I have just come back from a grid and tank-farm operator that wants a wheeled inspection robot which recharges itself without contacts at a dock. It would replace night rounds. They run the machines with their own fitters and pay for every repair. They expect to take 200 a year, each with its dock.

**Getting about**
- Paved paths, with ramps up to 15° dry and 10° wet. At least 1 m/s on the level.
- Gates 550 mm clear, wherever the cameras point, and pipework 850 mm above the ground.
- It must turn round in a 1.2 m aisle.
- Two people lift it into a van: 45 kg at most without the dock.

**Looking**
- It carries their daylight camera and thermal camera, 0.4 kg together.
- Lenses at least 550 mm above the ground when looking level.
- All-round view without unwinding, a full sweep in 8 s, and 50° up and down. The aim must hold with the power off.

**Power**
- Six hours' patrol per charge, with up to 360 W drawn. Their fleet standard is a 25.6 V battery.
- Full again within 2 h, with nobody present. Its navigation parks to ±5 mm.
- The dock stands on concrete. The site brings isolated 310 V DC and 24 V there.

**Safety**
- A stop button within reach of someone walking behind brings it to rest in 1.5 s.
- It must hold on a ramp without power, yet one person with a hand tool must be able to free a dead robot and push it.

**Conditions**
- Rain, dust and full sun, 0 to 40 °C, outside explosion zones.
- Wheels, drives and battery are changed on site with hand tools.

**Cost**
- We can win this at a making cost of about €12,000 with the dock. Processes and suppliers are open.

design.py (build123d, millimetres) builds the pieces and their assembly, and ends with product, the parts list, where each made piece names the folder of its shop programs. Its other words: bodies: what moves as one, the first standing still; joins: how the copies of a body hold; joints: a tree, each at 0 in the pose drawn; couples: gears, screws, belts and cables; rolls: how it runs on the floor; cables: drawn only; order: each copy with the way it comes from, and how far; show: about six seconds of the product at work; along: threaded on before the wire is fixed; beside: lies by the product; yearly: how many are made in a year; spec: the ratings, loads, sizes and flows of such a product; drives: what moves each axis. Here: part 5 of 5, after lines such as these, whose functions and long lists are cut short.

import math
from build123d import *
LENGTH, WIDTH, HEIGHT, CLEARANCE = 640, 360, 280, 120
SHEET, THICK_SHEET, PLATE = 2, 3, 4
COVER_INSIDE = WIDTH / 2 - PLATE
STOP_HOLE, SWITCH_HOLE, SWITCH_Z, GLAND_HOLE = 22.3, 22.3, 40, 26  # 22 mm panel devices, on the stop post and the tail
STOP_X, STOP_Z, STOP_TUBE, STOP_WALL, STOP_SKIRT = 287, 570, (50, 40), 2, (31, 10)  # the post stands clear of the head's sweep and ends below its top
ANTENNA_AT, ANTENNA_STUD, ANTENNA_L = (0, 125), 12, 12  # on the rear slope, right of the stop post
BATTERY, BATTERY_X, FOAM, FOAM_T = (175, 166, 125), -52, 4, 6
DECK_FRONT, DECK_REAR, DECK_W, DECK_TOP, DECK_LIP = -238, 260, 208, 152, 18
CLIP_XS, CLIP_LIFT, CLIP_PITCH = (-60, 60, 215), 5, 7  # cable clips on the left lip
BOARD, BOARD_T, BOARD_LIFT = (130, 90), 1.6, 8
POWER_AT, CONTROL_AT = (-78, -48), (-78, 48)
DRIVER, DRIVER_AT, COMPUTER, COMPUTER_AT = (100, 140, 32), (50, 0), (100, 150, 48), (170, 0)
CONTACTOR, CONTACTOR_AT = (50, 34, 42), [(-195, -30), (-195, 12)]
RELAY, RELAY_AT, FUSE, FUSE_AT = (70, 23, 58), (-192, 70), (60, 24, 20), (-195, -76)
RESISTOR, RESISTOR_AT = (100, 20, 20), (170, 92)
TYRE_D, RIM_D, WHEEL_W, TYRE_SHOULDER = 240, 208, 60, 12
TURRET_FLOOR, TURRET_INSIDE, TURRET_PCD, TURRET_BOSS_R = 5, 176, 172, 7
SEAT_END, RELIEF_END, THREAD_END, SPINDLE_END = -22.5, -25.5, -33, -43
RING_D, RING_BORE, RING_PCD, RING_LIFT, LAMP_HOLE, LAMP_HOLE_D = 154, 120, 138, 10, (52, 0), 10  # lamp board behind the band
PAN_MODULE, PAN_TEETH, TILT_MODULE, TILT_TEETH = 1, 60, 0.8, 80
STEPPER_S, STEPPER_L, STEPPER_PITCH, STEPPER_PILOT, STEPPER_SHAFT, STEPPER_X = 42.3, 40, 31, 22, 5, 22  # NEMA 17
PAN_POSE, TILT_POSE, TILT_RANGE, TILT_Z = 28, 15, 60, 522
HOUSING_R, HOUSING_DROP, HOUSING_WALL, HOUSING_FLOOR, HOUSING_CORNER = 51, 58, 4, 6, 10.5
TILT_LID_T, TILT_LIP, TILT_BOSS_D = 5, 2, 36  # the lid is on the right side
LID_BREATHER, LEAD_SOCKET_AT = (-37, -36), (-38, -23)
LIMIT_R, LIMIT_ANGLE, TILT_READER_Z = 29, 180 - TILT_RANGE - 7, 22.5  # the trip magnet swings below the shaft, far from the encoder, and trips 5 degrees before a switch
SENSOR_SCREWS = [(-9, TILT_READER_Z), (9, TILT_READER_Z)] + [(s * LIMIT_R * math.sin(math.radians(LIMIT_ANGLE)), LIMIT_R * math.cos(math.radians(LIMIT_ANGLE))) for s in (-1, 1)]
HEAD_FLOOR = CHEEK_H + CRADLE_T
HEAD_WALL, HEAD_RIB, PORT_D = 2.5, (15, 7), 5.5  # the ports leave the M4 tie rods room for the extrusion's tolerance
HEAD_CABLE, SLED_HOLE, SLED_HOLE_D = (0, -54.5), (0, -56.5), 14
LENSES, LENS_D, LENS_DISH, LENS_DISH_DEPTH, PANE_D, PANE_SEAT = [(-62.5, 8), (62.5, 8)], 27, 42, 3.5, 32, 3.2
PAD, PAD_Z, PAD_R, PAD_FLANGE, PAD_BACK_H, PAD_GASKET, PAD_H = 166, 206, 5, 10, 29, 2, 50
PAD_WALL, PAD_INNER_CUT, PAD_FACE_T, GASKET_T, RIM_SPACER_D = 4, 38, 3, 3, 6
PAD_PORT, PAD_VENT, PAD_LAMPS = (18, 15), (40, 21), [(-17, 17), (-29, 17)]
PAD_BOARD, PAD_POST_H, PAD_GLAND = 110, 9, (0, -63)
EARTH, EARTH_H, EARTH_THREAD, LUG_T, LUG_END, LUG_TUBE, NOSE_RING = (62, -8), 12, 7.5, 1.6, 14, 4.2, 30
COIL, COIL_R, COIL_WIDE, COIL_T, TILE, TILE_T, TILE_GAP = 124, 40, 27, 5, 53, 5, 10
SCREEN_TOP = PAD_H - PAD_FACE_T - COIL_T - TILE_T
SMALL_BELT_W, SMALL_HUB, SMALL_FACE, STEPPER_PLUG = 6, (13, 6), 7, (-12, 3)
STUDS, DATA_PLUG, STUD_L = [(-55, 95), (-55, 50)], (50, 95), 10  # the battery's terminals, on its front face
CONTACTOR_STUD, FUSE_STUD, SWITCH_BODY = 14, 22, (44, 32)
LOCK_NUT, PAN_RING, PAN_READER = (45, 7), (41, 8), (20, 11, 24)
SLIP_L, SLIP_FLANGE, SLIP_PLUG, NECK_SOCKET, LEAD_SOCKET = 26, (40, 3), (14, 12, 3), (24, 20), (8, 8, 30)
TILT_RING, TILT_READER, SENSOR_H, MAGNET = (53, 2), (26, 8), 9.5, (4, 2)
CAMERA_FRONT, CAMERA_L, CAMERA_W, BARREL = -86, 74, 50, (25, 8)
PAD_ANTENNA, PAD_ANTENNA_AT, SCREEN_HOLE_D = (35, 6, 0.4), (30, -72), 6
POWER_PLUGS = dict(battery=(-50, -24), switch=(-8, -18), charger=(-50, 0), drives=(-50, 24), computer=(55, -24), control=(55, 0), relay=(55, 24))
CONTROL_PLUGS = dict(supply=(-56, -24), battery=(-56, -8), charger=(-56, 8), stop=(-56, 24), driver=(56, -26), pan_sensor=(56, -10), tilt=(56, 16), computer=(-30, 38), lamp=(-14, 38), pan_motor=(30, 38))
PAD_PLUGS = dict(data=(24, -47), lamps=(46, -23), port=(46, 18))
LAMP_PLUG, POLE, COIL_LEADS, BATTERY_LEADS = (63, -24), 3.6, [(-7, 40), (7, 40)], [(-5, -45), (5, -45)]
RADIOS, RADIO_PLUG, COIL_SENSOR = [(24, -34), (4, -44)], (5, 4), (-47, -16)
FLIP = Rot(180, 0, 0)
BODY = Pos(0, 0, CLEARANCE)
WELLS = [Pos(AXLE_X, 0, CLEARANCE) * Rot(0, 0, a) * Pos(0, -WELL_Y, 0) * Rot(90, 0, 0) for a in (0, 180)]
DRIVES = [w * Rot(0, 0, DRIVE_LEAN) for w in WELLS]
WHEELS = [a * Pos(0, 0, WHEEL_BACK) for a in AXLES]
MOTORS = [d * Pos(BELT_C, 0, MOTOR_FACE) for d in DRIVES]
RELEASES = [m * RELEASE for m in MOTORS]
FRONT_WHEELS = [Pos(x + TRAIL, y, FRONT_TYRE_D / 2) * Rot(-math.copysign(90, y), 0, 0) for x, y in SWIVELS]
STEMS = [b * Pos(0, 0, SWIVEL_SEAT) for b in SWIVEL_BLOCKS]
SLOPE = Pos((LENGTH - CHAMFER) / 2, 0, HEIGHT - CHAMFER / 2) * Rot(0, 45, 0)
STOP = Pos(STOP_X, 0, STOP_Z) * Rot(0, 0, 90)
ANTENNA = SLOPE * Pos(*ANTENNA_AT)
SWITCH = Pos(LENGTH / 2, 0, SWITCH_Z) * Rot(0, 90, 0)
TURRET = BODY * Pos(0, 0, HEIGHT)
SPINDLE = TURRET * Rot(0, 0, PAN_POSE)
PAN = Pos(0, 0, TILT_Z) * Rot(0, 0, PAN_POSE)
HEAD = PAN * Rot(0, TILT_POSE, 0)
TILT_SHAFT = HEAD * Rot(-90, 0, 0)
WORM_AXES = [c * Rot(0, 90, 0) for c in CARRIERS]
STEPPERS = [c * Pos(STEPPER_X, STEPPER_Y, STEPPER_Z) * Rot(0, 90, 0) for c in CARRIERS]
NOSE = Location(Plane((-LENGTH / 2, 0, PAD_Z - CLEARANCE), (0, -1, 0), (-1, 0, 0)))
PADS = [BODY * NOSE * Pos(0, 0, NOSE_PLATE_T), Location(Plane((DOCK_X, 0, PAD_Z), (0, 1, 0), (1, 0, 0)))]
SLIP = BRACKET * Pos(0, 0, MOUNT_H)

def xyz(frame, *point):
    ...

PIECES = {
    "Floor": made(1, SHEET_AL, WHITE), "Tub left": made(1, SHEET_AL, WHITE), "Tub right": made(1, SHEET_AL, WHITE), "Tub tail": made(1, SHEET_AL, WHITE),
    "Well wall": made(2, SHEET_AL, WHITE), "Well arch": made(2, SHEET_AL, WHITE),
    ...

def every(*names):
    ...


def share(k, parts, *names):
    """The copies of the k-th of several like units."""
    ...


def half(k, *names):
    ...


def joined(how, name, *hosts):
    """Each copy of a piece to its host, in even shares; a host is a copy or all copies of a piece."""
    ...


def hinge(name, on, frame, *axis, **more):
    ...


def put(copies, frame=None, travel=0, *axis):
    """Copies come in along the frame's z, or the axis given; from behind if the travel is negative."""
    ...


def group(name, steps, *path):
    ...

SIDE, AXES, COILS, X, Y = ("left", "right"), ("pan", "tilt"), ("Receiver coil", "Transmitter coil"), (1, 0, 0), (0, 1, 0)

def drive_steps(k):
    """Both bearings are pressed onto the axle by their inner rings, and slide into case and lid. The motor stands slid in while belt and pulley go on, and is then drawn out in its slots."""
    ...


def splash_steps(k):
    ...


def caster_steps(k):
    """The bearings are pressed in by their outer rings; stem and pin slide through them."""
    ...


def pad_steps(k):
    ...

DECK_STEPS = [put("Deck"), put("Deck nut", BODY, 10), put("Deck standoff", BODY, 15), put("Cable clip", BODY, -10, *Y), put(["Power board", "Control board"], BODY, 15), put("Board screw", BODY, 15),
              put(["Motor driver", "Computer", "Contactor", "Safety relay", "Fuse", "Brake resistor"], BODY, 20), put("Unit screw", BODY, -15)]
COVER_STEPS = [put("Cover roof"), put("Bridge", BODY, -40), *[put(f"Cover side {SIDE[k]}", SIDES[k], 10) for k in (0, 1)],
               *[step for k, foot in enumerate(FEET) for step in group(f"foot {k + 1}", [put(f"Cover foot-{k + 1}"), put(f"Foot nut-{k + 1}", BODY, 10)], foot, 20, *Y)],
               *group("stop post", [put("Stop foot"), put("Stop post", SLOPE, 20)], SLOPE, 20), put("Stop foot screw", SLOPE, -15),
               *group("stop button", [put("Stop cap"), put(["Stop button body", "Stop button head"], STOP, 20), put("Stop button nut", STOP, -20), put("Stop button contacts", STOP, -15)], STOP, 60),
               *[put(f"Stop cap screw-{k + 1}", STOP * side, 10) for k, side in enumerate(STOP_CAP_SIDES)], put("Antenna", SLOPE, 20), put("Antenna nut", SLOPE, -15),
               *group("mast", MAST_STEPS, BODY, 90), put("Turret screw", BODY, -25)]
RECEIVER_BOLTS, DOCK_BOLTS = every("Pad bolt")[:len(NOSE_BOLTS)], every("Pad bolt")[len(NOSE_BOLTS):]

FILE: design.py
# The receiver goes onto the open tub, and its three leads are plugged in with the deck's harness, before the cover comes.
ORDER = [put("Floor"), put(["Tub left", "Tub tail", "Well wall"], BODY, 80), put("Tub right", BODY, 80), put("Well arch", BODY, 140), put("Nose nut", NOSE, -10), *[put(half(k, "Well nut"), DRIVES[k], -10) for k in (0, 1)],
         *drive_steps(0), *drive_steps(1), *splash_steps(0), *splash_steps(1), put("Floor vent", BODY, -10), *caster_steps(0), *caster_steps(1),
         put("Nose plate", NOSE, 10), *group("receiver", pad_steps(0), NOSE, 35), put(RECEIVER_BOLTS, NOSE, 50), put("Nose screw", NOSE, -15),
         put("Battery tray", BODY, 140), put("Battery", BODY, 140), *group("strap", [put("Battery strap"), put("Strap nut", BODY, 10), put("Battery pad", BODY, -20)], BODY, 140), put("Strap screw", BODY, -15),
         put(["Main switch", "Main switch key"], SWITCH, -40), put("Main switch nut", SWITCH, 35), *group("deck", DECK_STEPS, BODY, 160), put("Deck screw", BODY, -15), put(["Nose seal", "Tail seal"], BODY, 150), *[put(half(k, "Arch seal"), WELLS[k], 10) for k in (0, 1)],
         *group("cover", COVER_STEPS, BODY, 230), put("Cover screw", BODY, -15),
         *group("dock", [put("Stand foot"), put("Stand post", BODY, 20), *group("transmitter", pad_steps(1), PADS[1], 20), put(DOCK_BOLTS, PADS[1], 50)], NOSE, 100)]
PAD_PIECES = ("Pad back", "Vent", "Green lamp", "Red lamp", "Thermal pad", "Pad board screw", "Pad gasket", "Rim spacer", "Pad cover", "Rim insert", "Rim screw",
              "Ferrite tile", "Pad antenna", "Pad screen", "Screen grommet", "Screen insert", "Screen screw")
DOCK = every("Stand foot", "Stand post", "Transmitter board", "Transmitter coil", "Blind plug", "Inlet", "Earth lug", "Earth screw") + half(1, *PAD_PIECES) + DOCK_BOLTS


def cable(d, colour, *legs):
    """Straight runs with bends of 3.3 diameters. A leg is a body, a frame and corners in that frame."""
    bodies = [body for body, _, *corners in legs for _ in corners]
    points = [Vector(xyz(frame, *corner)) for _, frame, *corners in legs for corner in corners]
    runs = [b - a for a, b in zip(points, points[1:])]
    reach = [0, *[3.3 * d * math.tan(math.radians(a.get_angle(b) / 2)) for a, b in zip(runs, runs[1:])], 0]
    through = []
    for k, run in enumerate(runs):
        fit, along = min(1, (run.length - 0.5) / max(reach[k] + reach[k + 1], 1)), run.normalized()
        for body, point in ((bodies[k], points[k] + along * reach[k] * fit), (bodies[k + 1], points[k + 1] - along * reach[k + 1] * fit)):
            through.append([body, [round(v, 2) for v in point], [round(v, 3) for v in along]])
    return {"d": d, "finish": f"{colour} rubber", "through": through}


def wire(d, colour, *corners):
    return cable(d, colour, ("chassis", BODY, *corners))


def rise(x, y, z, top):
    """A lead that stands up from a terminal."""
    return (x, y, z), (x, y, top)

def power(name, top, pole=0):
    return rise(POWER_AT[0] + POWER_PLUGS[name][0], POWER_AT[1] + POWER_PLUGS[name][1] + pole * POLE, DECK_TOP + BOARD_LIFT + BOARD_T, top)


def control(name, top):
    return rise(CONTROL_AT[0] + CONTROL_PLUGS[name][0], CONTROL_AT[1] + CONTROL_PLUGS[name][1], DECK_TOP + BOARD_LIFT + BOARD_T, top)


def terminal(size, place, x, y, top):
    return rise(place[0] + x, place[1] + y, DECK_TOP + size[2], top)


def pad_plug(name, top):
    return rise(*PAD_PLUGS[name], PAD_POST_H + BOARD_T, top)


def pad_cables(f, radio):
    return [cable(1.2, "black", ("chassis", f, *rise(radio[0] + RADIO_PLUG[0], radio[1] + RADIO_PLUG[1], PAD_POST_H + BOARD_T, 28), *rise(*PAD_ANTENNA_AT, PAD_H - PAD_FACE_T - PAD_ANTENNA[2], 28)[::-1])),
            *[cable(3, "orange", ("chassis", f, *rise(*lead, PAD_POST_H + BOARD_T, 22), (2 * s, -9, 39.5), (2 * s, 8 * s - 42, 39.5), (2 * s, 8 * s - 50, 42))) for s, lead in zip((-1, 1), COIL_LEADS)],
            *[cable(1.5, "black", ("chassis", f, *rise(PAD_PLUGS["lamps"][0], (2 * PAD_PLUGS["lamps"][1] + u) / 3, PAD_POST_H + BOARD_T, 24), (60, u, 24), (66, u, v), (PAD / 2 - 10, u, v))) for u, v in PAD_LAMPS],
            cable(2, "black", ("chassis", f, *pad_plug("port", 27), (58, PAD_PORT[0], 27), (66, *PAD_PORT), (PAD / 2 - 8, *PAD_PORT)))]


def up_the_neck(x, y):
    return "pan", SPINDLE, (x + 18, y, SPINDLE_END + NECK_SOCKET[1]), (x + 18, y, 45), (x, y, 60)


POST_X, SERVER_TOP = BATTERY_X - BATTERY[0] / 2 - STUD_L, HEAD_FLOOR + HEAD_WALL + BOARD_LIFT + SHEET + BOARD_T + 10
CLIP_Y, CLIP_Z, LOOP_Y = -DECK_W / 2 - CLIP_LIFT, [DECK_TOP - DECK_LIP + 7 + s * CLIP_PITCH / 2 for s in (-1, 1)], COVER_INSIDE - 12
LOOP_Z = 160  # the antenna's lead hangs in a loop that ends above the wheel arch
SOCKET_END = (LEAD_SOCKET_AT[0], HOUSING_R - TILT_LID_T - LEAD_SOCKET[2], LEAD_SOCKET_AT[1])
STEPPER_END, SLIP_END = (0, STEPPER_PLUG[0], -STEPPER_L - STEPPER_PLUG[1]), SLIP.position.Z - SLIP_L - CLEARANCE

# Rails: the battery gives 25.6 V, 40 A through the fuse to the power board, and from there through the main switch to all loads (6 mm2).
#   The receiver joins ahead of the switch, 29 V, 20 A (4 mm2): with the key at off the battery charges and nothing else is live.
#   Drives, 25.6 V, 30 A fuse: power board, both contactors in series, dual driver (6 mm2). One hybrid cable to each gearmotor: phases (15 A peak), brake, Hall sensors, encoder.
#   If the battery is full or open, the receiver shorts its coil at 30.3 V, and the driver's chopper burns up to 137 W of braking in the resistor at 30.5 V; the converters bear 32 V.
#   Computer, 25.6 V, 3 A fuse. Safety relay and contactor coils, 25.6 V, 1 A fuse. Control board, 25.6 V, 3 A fuse; it makes 12 V, 2 A for the head and 5 V, 0.5 A for logic and encoders.
# Stop button: two NC contacts into the safety relay. At once it has the driver ramp any speed to rest in 1.3 s and the control board disable both steppers;
#   1.5 s later it drops both contactors, and the brakes close on standing wheels. The computer's radio has the antenna on the rear slope.
# Control board: pan stepper (1.5 A), pan encoder, lamp board, and serial lines to the battery, receiver, dual driver and computer.
# Slip ring, plugged into the neck socket: tilt stepper (1.5 A), tilt encoder and limit switches from the control board; 12 V and Ethernet to the video server, which feeds both cameras and window heaters.
# Dock: 310 V DC, 2.3 A for the bridge and 24 V, 0.2 A for the logic, from its own isolated supply at the transmitter's inlet, whose earth pin is wired to the pad's back.
#   While it waits, the transmitter pings at 150 kHz for 1 s in 10, with 2 A in its coil. That gives the receiver 17 to 25 V, or 1 A at 12 V, and wakes it without a battery.
#   On an answer it runs at a fixed 85 kHz: over gaps of 20, 25 and 30 the battery gets 16.5, 19 and 21 A, and the coil carries 3.9, 4.9 and 5.9 A.
#   The receiver sends volts, amps and heat by radio every 10 ms; the transmitter holds 20 A at most, then 29 V, by bursts of that period, and stops at full charge or after 100 ms of silence.
#   It also stops if its coil passes 6 A, and then has the robot close up, or 80 C; and if 5 W more go missing between the two shunts than the calibrated losses, which shows metal in the field.
#   In each pad the board feeds the coil, an antenna and two lamps. The receiver's gland has an insert for three cables
# The leads from the mast and the antenna loop out to the right wall, so that the cover lifts by 250 before they are unplugged.
CABLES = [
    wire(6, "red", (POST_X, -55, 101), (-217, -55, 101), (-217, -118, 101), (-217, -118, 200), *terminal(FUSE, FUSE_AT, -FUSE_STUD, 0, 200)[::-1]),
    wire(6, "red", *terminal(FUSE, FUSE_AT, FUSE_STUD, 0, 200), *power("battery", 200, -1)[::-1]),
    wire(6, "red", *power("switch", 196, -1), (-140, -142, 196), (-140, -142, CLIP_Z[0]), (-95, CLIP_Y, CLIP_Z[0]), (262, CLIP_Y, CLIP_Z[0]), (308, -92, CLIP_Z[0]), (308, -92, SWITCH_Z), (308, -28, SWITCH_Z)),
    wire(6, "red", (293, -28, SWITCH_Z), (293, -80, SWITCH_Z), (293, -80, CLIP_Z[1]), (258, CLIP_Y, CLIP_Z[1]), (-108, CLIP_Y, CLIP_Z[1]), (-108, -122, 210), *power("switch", 210, 1)[::-1]),
    wire(6, "black", (POST_X, -55, 56), (-175, -55, 56), (-175, -116, 56), (-150, -116, 215), *power("battery", 215, 1)[::-1]),
    wire(3, "grey", (POST_X, 50, 101), (-165, 50, 101), (-165, 112, 101), (-146, 112, 190), *control("battery", 190)[::-1]),
    *[cable(3.5, colour, ("chassis", PADS[0], *rise(*BATTERY_LEADS[s > 0], PAD_POST_H + BOARD_T, 26), (2.2 * s, -64, 26)), ("chassis", BODY, (-256, -2.2 * s, 22), (-256, -2.2 * s, 226 + 2 * s), *power("charger", 226 + 2 * s, s)[::-1])) for s, colour in ((-1, "red"), (1, "black"))],
    cable(2.5, "grey", ("chassis", PADS[0], *pad_plug("data", 22), (0, -60.5, 22)), ("chassis", BODY, (-264, 0, 25.5), (-256, 45, 218), *control("charger", 218)[::-1])),
    wire(6, "red", *power("drives", 218, -1), *terminal(CONTACTOR, CONTACTOR_AT[0], CONTACTOR_STUD, 0, 218)[::-1]),
    wire(6, "red", *terminal(CONTACTOR, CONTACTOR_AT[0], -CONTACTOR_STUD, 0, 216), *terminal(CONTACTOR, CONTACTOR_AT[1], -CONTACTOR_STUD, 0, 216)[::-1]),
    wire(6, "red", *terminal(CONTACTOR, CONTACTOR_AT[1], CONTACTOR_STUD, 0, 236), (-90, -60, 236), *terminal(DRIVER, DRIVER_AT, -14, -60, 226)[::-1]),
    wire(6, "black", *power("drives", 208, 1), *terminal(DRIVER, DRIVER_AT, -30, -60, 208)[::-1]),
    wire(4, "white", (88, 70, 162), (88, RESISTOR_AT[1], 162), (RESISTOR_AT[0] - RESISTOR[0] / 2, RESISTOR_AT[1], 162)),
    wire(8, "orange", (55, 70, 170), (55, 124, 170), (55, 124, 117), (93, 75, 117), (93, 75, 89)),
    wire(8, "orange", (80, -70, 170), (80, -122, 170), (240, -122, 170), (240, -122, 117), (199, -75, 117), (199, -75, 89)),
    cable(5, "yellow", ("chassis", BODY * STOP, (0, 0, -47), (0, 0, 170 - STOP_Z)), ("chassis", BODY * SLOPE, (0, 104, -39)), ("chassis", BODY, (180, 104, 241), (-165, 104, 241), *terminal(RELAY, RELAY_AT, 27, 0, 241)[::-1])),
    *[wire(3, "yellow", *terminal(RELAY, RELAY_AT, -10 * k, 0, 229 - 6 * k), *rise(x, y + 10, DECK_TOP + CONTACTOR[2] - 8, 229 - 6 * k)[::-1]) for k, (x, y) in enumerate(CONTACTOR_AT)],
    wire(4, "grey", *power("relay", 228), (-100, 10, 228), *terminal(RELAY, RELAY_AT, 10, 0, 228)[::-1]),
    wire(3, "grey", *control("stop", 223), *terminal(RELAY, RELAY_AT, 18, 7, 223)[::-1]),
    wire(3, "yellow", *terminal(RELAY, RELAY_AT, 18, -7, 231), (-120, 20, 231), (-60, -12, 200), *terminal(DRIVER, DRIVER_AT, -38, -20, 200)[::-1]),
    wire(5, "grey", *power("computer", 196), (80, -86, 218), *terminal(COMPUTER, COMPUTER_AT, -35, -62, 218)[::-1]),
    wire(4, "grey", *power("control", 196), *control("supply", 196)[::-1]),
    wire(4, "violet", *control("driver", 199), *terminal(DRIVER, DRIVER_AT, -30, 60, 199)[::-1]),
    wire(4, "violet", *control("computer", 214), (-80, 98, 214), (90, 96, 216), *terminal(COMPUTER, COMPUTER_AT, -35, 62, 216)[::-1]),
    cable(4, "black", ("chassis", STEPPERS[0], STEPPER_END, (*STEPPER_END[:2], -64)), ("chassis", BODY, (42, LOOP_Y, 230), (-48, LOOP_Y, 204), *control("pan_motor", 204)[::-1])),
    wire(3, "grey", (-PAN_READER[0] / 2, -27, 239), (-55, -27, 239), (-62, 10, 194), (-62, LOOP_Y - 10, 194), (-34, LOOP_Y - 10, 194), (-34, 60, 194), *control("pan_sensor", 186)[::-1]),
    cable(3, "grey", ("chassis", TURRET, *rise(*LAMP_PLUG, TURRET_FLOOR + RING_LIFT + BOARD_T, 31), (LAMP_HOLE[0], 2, 31)), ("chassis", BODY, (LAMP_HOLE[0], 2, 224), (LAMP_HOLE[0], LOOP_Y + 7, 224), (-92, LOOP_Y + 7, 224), *control("lamp", 224)[::-1])),
    cable(3, "black", ("chassis", BODY * ANTENNA, (0, 0, -ANTENNA_L), (0, 0, -30)), ("chassis", BODY, (215, LOOP_Y, 226), (215, LOOP_Y, LOOP_Z), (175, LOOP_Y, LOOP_Z), (175, LOOP_Y, 226), *terminal(COMPUTER, COMPUTER_AT, 5, 62, 226)[::-1])),
    wire(5, "black", (-3, 3, SLIP_END), (-3, 3, 188), (12, 50, 188), (12, LOOP_Y - 2, 188), (-22, LOOP_Y - 2, 188), *control("tilt", 188)[::-1]),
    wire(4, "blue", (4, -2, SLIP_END), (4, -2, 190), (80, 30, 190), (80, LOOP_Y, 190), (155, LOOP_Y, 224), *terminal(COMPUTER, COMPUTER_AT, -15, 62, 224)[::-1]),
    cable(3, "black", up_the_neck(-21, -4), ("pan", PAN, (-21, -4, -7), (-35, -20, -7)), ("pan", STEPPERS[1], (*STEPPER_END[:2], -57), STEPPER_END)),
    cable(3, "grey", up_the_neck(-21, 4), ("pan", PAN, (-21, 4, -20), (-24, 12, 20), (0, 12, 41), (0, 41.5, 41), (0, 41.5, TILT_READER_Z + TILT_READER[1] / 2))),
    *[cable(1.5, "grey", ("pan", PAN, (math.copysign(TILT_READER[0] / 2, x), 41.5, TILT_READER_Z), (x, 41.5, TILT_READER_Z), (x, 41.5, z + 4))) for x, z in SENSOR_SCREWS[2:]],
    cable(3, "blue", up_the_neck(-24, 0), ("pan", PAN, (-24, 0, -48), (-38, 4, -36), (-38, 4, SOCKET_END[2] - 2), (*SOCKET_END[:2], SOCKET_END[2] - 2))),
    cable(3, "blue", ("pan", PAN, (*SOCKET_END[:2], SOCKET_END[2] + 2), (-36, 4, SOCKET_END[2] + 2), (-33, 0, 8)), ("tilt", HEAD, (-22, -14, 32), (0, 0, 32), (0, 0, -2), (*HEAD_CABLE, -2), (*HEAD_CABLE, 112), (10, -8, 112), (10, -8, SERVER_TOP))),
    *[cable(3, "black", ("tilt", HEAD, (CAMERA_FRONT + CAMERA_L, y, 128), (14, y, 128), (-4, y / 8, 128), (-4, y / 8, SERVER_TOP))) for y, _ in LENSES],
    *[cable(1.5, "red", ("tilt", HEAD, (-90.4, 0.7 * y, 121), (-88, 0.4 * y, 121), (-14, y / 6, 110), (-14, y / 6, SERVER_TOP))) for y, _ in LENSES],
    *pad_cables(PADS[0], RADIOS[0]), *pad_cables(PADS[1], RADIOS[1]),
    cable(1.5, "white", ("chassis", PADS[1], *rise(*COIL_SENSOR, PAD_POST_H + BOARD_T, 28), (-7, -2, 28), (-7, -2, 39.5), (-38, -2, 39.5), (-46, -2, SCREEN_TOP + TILE_T))),
    cable(1.8, "#9acd32", ("chassis", PADS[1], *[(EARTH[0], y, EARTH_H + LUG_TUBE / 2) for y in (EARTH[1] + LUG_END - 1, PAD_PORT[0] - 4)], (PAD / 2 - 8, PAD_PORT[0] - 4, PAD_PORT[1]))),
]

product = {
    "name": "Wheeled inspection robot with inductive charging dock",
    "yearly": 200,
    "pieces": {name: {**({} if "bought" in piece else {"folder": name.lower().replace(" ", "_")}), **{key: value for key, value in piece.items() if key != "count"}} for name, piece in PIECES.items()},
    "bodies": {
        "chassis": ["Floor-1"],
        **{f"{side} wheel": half(k, "Axle", "Axle key", "Axle pulley", "Axle bearing inner", "Seal sleeve", "Wheel", "Tyre", "Wheel washer", "Wheel screw", "Hub cap") for k, side in enumerate(SIDE)},
        **{f"{side} motor": half(k, "Gearmotor shaft", "Motor key", "Motor pulley", "Pulley washer", "Pulley screw") for k, side in enumerate(SIDE)},
        **{f"{side} caster": every(f"Caster leg {side}") + half(k, "Swivel stem", "Swivel bearing inner", "Stem spacer", "Stem circlip", "Stem screw", "Caster pin", "Caster bearing inner", "Caster circlip", "Pin screw") for k, side in enumerate(SIDE)},
        **{f"{side} front wheel": half(k, "Front hub", "Front tyre", "Front cap", "Caster bearing outer") for k, side in enumerate(SIDE)},
        **{f"{side} brake release": half(k, "Brake release") for k, side in enumerate(SIDE)},
        "pan": every("Spindle", "Pan bearing inner", "Pan spacer", "Pan gear", "Lock nut", "Pan encoder ring", "Slip ring rotor", "Neck socket", "Tilt housing", "Neck screw", "Tilt lid", "Tilt lid screw", "Tilt seal",
                     "Tilt bearing outer", "Tilt encoder reader", "Limit switch", "Sensor screw", "Stop pin", "Lead socket", "Carrier screw", "Sealing washer")
        + half(0, "Gear key", "Breather") + half(1, "Worm carrier", "Worm bearing outer", "Worm shim", "Worm circlip", "Stepper", "Stepper screw", "Small belt"),
        "tilt": every("Tilt shaft", "Shaft plug", "Tilt bearing inner", "Tilt circlip", "Tilt gear", "Tilt encoder ring", "Trip magnet", "Cheek", "Cable cheek", "Cheek set screw", "Cradle plate", "Cradle screw",
                      "Cradle cord", "Head dowel", "Head shell", "Head grommet", "Camera sled", "Sled grommet", "Head screw", "Access plug", "Sled standoff",
                      "Video server", "Server screw", "Camera", "Thermal camera", "Camera screw", "Bezel", "Face plate", "Face screw", "Glass window", "Germanium window", "Window O-ring", "Window heater", "Tie rod", "Rear cap", "Dome nut",
                      "Face cord", "Head gasket", "Rod spacer", "Rod washer", "Shield buffer", "Shield spacer", "Sun shield", "Shield screw") + half(1, "Gear key", "Breather"),
        **{f"{axis} worm": every(f"{axis.title()} worm") + half(k, "Worm bearing inner", "Worm pulley") + share(k + 2, 4, "Pulley set screw") for k, axis in enumerate(AXES)},
        **{f"{axis} motor": half(k, "Stepper shaft", "Small pulley") + share(k, 4, "Pulley set screw") for k, axis in enumerate(AXES)},
        "stop button": every("Stop button head"),
        "main switch": every("Main switch key"),
    },
    "joins": [
        *[join for name in ("Tub left", "Tub right", "Tub tail", "Well wall") for join in joined("weld", name, "Floor")], *joined("weld", "Tub left", "Tub right"),  # TIG, ground flush outside
        *joined("weld", "Well arch", "Well wall"), *joined("weld", "Well arch", "Tub left", "Tub right"), *joined("weld", "Well arch", "Tub tail"),
        *[[f"{name}-1", f"Cover side {side}-1", "weld"] for name in ("Cover roof", "Bridge") for side in SIDE], *joined("weld", "Cover foot", "Cover side left", "Cover side right"), *joined("weld", "Stand post", "Stand foot"), *joined("weld", "Stop post", "Stop foot"),
        # Nuts and standoffs are clinched into the sheet. The inner rings on axles and worms sit on k5 seats and shaft seals have their oversize, both drawn at nominal size
        *joined("press", "Well nut", "Well wall"), *joined("press", "Foot nut", "Cover foot"), *joined("press", "Nose nut", "Tub right", "Tub left"), *joined("press", "Strap nut", "Battery strap"),
        *joined("press", "Deck nut", "Deck"), *joined("press", "Deck standoff", "Deck"), *joined("press", "Sled standoff", "Camera sled"), *joined("press", "Dowel", "Belt case"),
        *joined("press", "Axle bearing inner", "Axle"), *joined("press", "Axle seal", "Case lid"), *joined("snap", "Hub cap", "Wheel"),
        *joined("press", "Swivel bearing outer", "Swivel block"), *joined("press", "Head dowel", "Cradle plate"), *joined("press", "Stop pin", "Tilt lid"),
        *joined("press", "Caster bearing outer", "Front hub"), *joined("snap", "Front cap", "Front hub"),
        *joined("press", "Pan bearing outer", "Turret base"), *joined("press", "Neck seal", "Turret cap"),
        *joined("press", "Worm bearing inner", "Pan worm", "Tilt worm"),
        *joined("press", "Tilt bearing outer", "Tilt housing", "Tilt lid"), *joined("press", "Tilt seal", "Tilt housing", "Tilt lid"),
        *joined("press", "Rim insert", "Pad cover"), *joined("press", "Screen insert", "Pad cover"),  # knurled, and set with a hot tip
        *joined("press", "Shaft plug", "Tilt shaft"), *joined("press", "Turret grommet", "Turret base"), *joined("press", "Head grommet", "Head shell"), *joined("press", "Sled grommet", "Camera sled"),
        *joined("press", "Rim spacer", "Pad gasket"), *joined("press", "Screen grommet", "Pad screen"), *joined("press", "Splash spacer", "Case gasket"), *joined("press", "Key plug", "Splash plate"),
        *joined("glue", "Tyre", "Wheel"), *joined("glue", "Front tyre", "Front hub"), *joined("glue", "Nose seal", "Tub left"), *joined("glue", "Nose seal", "Tub right"), *joined("glue", "Tail seal", "Tub tail"), *joined("glue", "Battery pad", "Battery strap"),
        *joined("glue", "Neck socket", "Spindle"), *joined("glue", "Lead socket", "Tilt lid"), *joined("glue", "Pan encoder ring", "Spindle"), *joined("glue", "Tilt encoder ring", "Tilt gear"), *joined("glue", "Trip magnet", "Tilt gear"), *joined("glue", "Window heater", "Bezel"),
        *joined("glue", "Arch seal", "Well arch"), *joined("glue", "Cable clip", "Deck"), *joined("glue", "Head gasket", "Bezel", "Rear cap"), *joined("glue", "Shield buffer", "Head shell"),
        *[[f"{coil}-1", f"Pad cover-{k + 1}", "glue"] for k, coil in enumerate(COILS)], *joined("glue", "Ferrite tile", *COILS), *joined("glue", "Thermal pad", "Pad back"), *joined("glue", "Pad antenna", "Pad cover"),
        *joined("glue", "Wheel screw", "Axle"), *joined("glue", "Pulley screw", "Gearmotor shaft"), *joined("glue", "Pin screw", "Caster pin"), *joined("glue", "Stem screw", "Swivel stem"),  # threadlocker
        *joined("glue", "Vent", "Pad back"), *joined("glue", "Access plug", "Head shell"),  # thread sealant
        # All other screws in metal get threadlocker, which seals those whose thread lies in a wall. The case lids, the nose plate, the stop post's foot and cap, the tilt lid, its countersunk screws and the neck lie on flange sealant
    ],
    "joints": [
        *[hinge(f"{side} wheel", "chassis", Pos(xyz(WHEELS[k], 0, 0, WHEEL_W / 2)), *Y) for k, side in enumerate(SIDE)],
        *[hinge(f"{side} motor", "chassis", Pos(xyz(MOTORS[k])), *Y) for k, side in enumerate(SIDE)],
        *[hinge(f"{side} caster", "chassis", STEMS[k]) for k, side in enumerate(SIDE)],
        *[hinge(f"{side} front wheel", f"{side} caster", Pos(xyz(FRONT_WHEELS[k])), *Y) for k, side in enumerate(SIDE)],
        *[hinge(f"{side} brake release", "chassis", RELEASES[k], range=[0, 90], holds_by=half(k, "Gearmotor", "Brake release")) for k, side in enumerate(SIDE)],
        hinge("pan", "chassis", TURRET), hinge("tilt", "pan", TILT_SHAFT, range=[-TILT_RANGE - TILT_POSE, TILT_RANGE - TILT_POSE]),
        *[hinge(f"{axis} {part}", ("chassis", "pan")[k], frames[k]) for k, axis in enumerate(AXES) for part, frames in (("worm", WORM_AXES), ("motor", STEPPERS))],
        {**hinge("stop button", "chassis", BODY * STOP * FLIP, range=[0, 5], holds_by=every("Stop button body", "Stop button head")), "type": "slide"},
        hinge("main switch", "chassis", BODY * SWITCH, range=[0, 90], holds_by=every("Main switch", "Main switch key")),
    ],
    "couples": [
        *[{"follows": f"{side} motor", "drive": f"{side} wheel", "between": half(k, "Motor pulley", "Axle pulley"), "belt": f"Drive belt-{k + 1}"} for k, side in enumerate(SIDE)],
        {"follows": "pan worm", "drive": "pan", "ratio": -PAN_TEETH, "between": every("Pan worm", "Pan gear")},
        {"follows": "tilt worm", "drive": "tilt", "ratio": TILT_TEETH, "between": every("Tilt worm", "Tilt gear")},
        *[{"follows": f"{axis} motor", "drive": f"{axis} worm", "between": half(k, "Small pulley", "Worm pulley"), "belt": f"Small belt-{k + 1}"} for k, axis in enumerate(AXES)],
    ],
    "drives": [
        # Only the rear wheels brake, and they unload nose down. So the inertial unit cuts the forward speed from 1.25 m/s on the level to 0.3 at 5 degrees down,
        # and steeper slopes, to 15 degrees dry and, only once softer rear tyres are proved, 10 wet, are taken straight with the rear wheels downhill: up forward, down in reverse, at 0.3 m/s at most and with starts of 0.2 m/s2 at most.
        # At 0.5 m/s and with brisker starts, a stop in 1.3 s would need a grip of 0.41 dry and 0.38 wet at most, and a start uphill 0.45 and 0.39, even with one caster off a twisted ramp.
        *[{"joint": f"{side} wheel", "by": half(k, "Gearmotor", "Gearmotor shaft"), "rated": 12, "peak": 24, "speed": 600, "brake": True} for k, side in enumerate(SIDE)],
        # At 1.5 A a stepper gives 0.26 N m, and its belt 1.75 times that. Run dry, the worms pass 28 and 24 %: 7.6 and 8.7 N m.
        {"joint": "pan", "by": half(0, "Stepper", "Stepper shaft"), "rated": 4, "peak": 7, "speed": 60},
        {"joint": "tilt", "by": half(1, "Stepper", "Stepper shaft"), "rated": 5, "peak": 8, "speed": 12},
    ],
    "rolls": {"along": [1, 0, 0], "wheels": [[f"{side} {name.lower().replace('tyre', 'wheel')}", f"{name}-{k + 1}"] for name in ("Tyre", "Front tyre") for k, side in enumerate(SIDE)]},
    "beside": DOCK,
    "cables": CABLES,
    "order": ORDER,
    "show": [{"move": {"roll": 400, "pan": -PAN_POSE}, "seconds": 1.5}, {"move": {"pan": 100, "tilt": 35}, "seconds": 1.5}, {"move": {"pan": -130, "tilt": -45}, "seconds": 2},
             {"move": {"roll": -85, "pan": -PAN_POSE, "tilt": -TILT_POSE}, "seconds": 2}, {"light": True, "seconds": 1}],
    # The mass is an estimate: 35.6 kg for the robot and 4.7 for its dock.
    "spec": {"grams": 40300, "volts": 25.6, "watts": 360, "run_hours": 6, "hot": {copy: 40 for copy in every("Window heater")},
             "loads": [{"joint": joint, "newton_metres": peak} for joint, peak in (("left wheel", 24), ("right wheel", 24), ("pan", 7), ("tilt", 8))]},
}
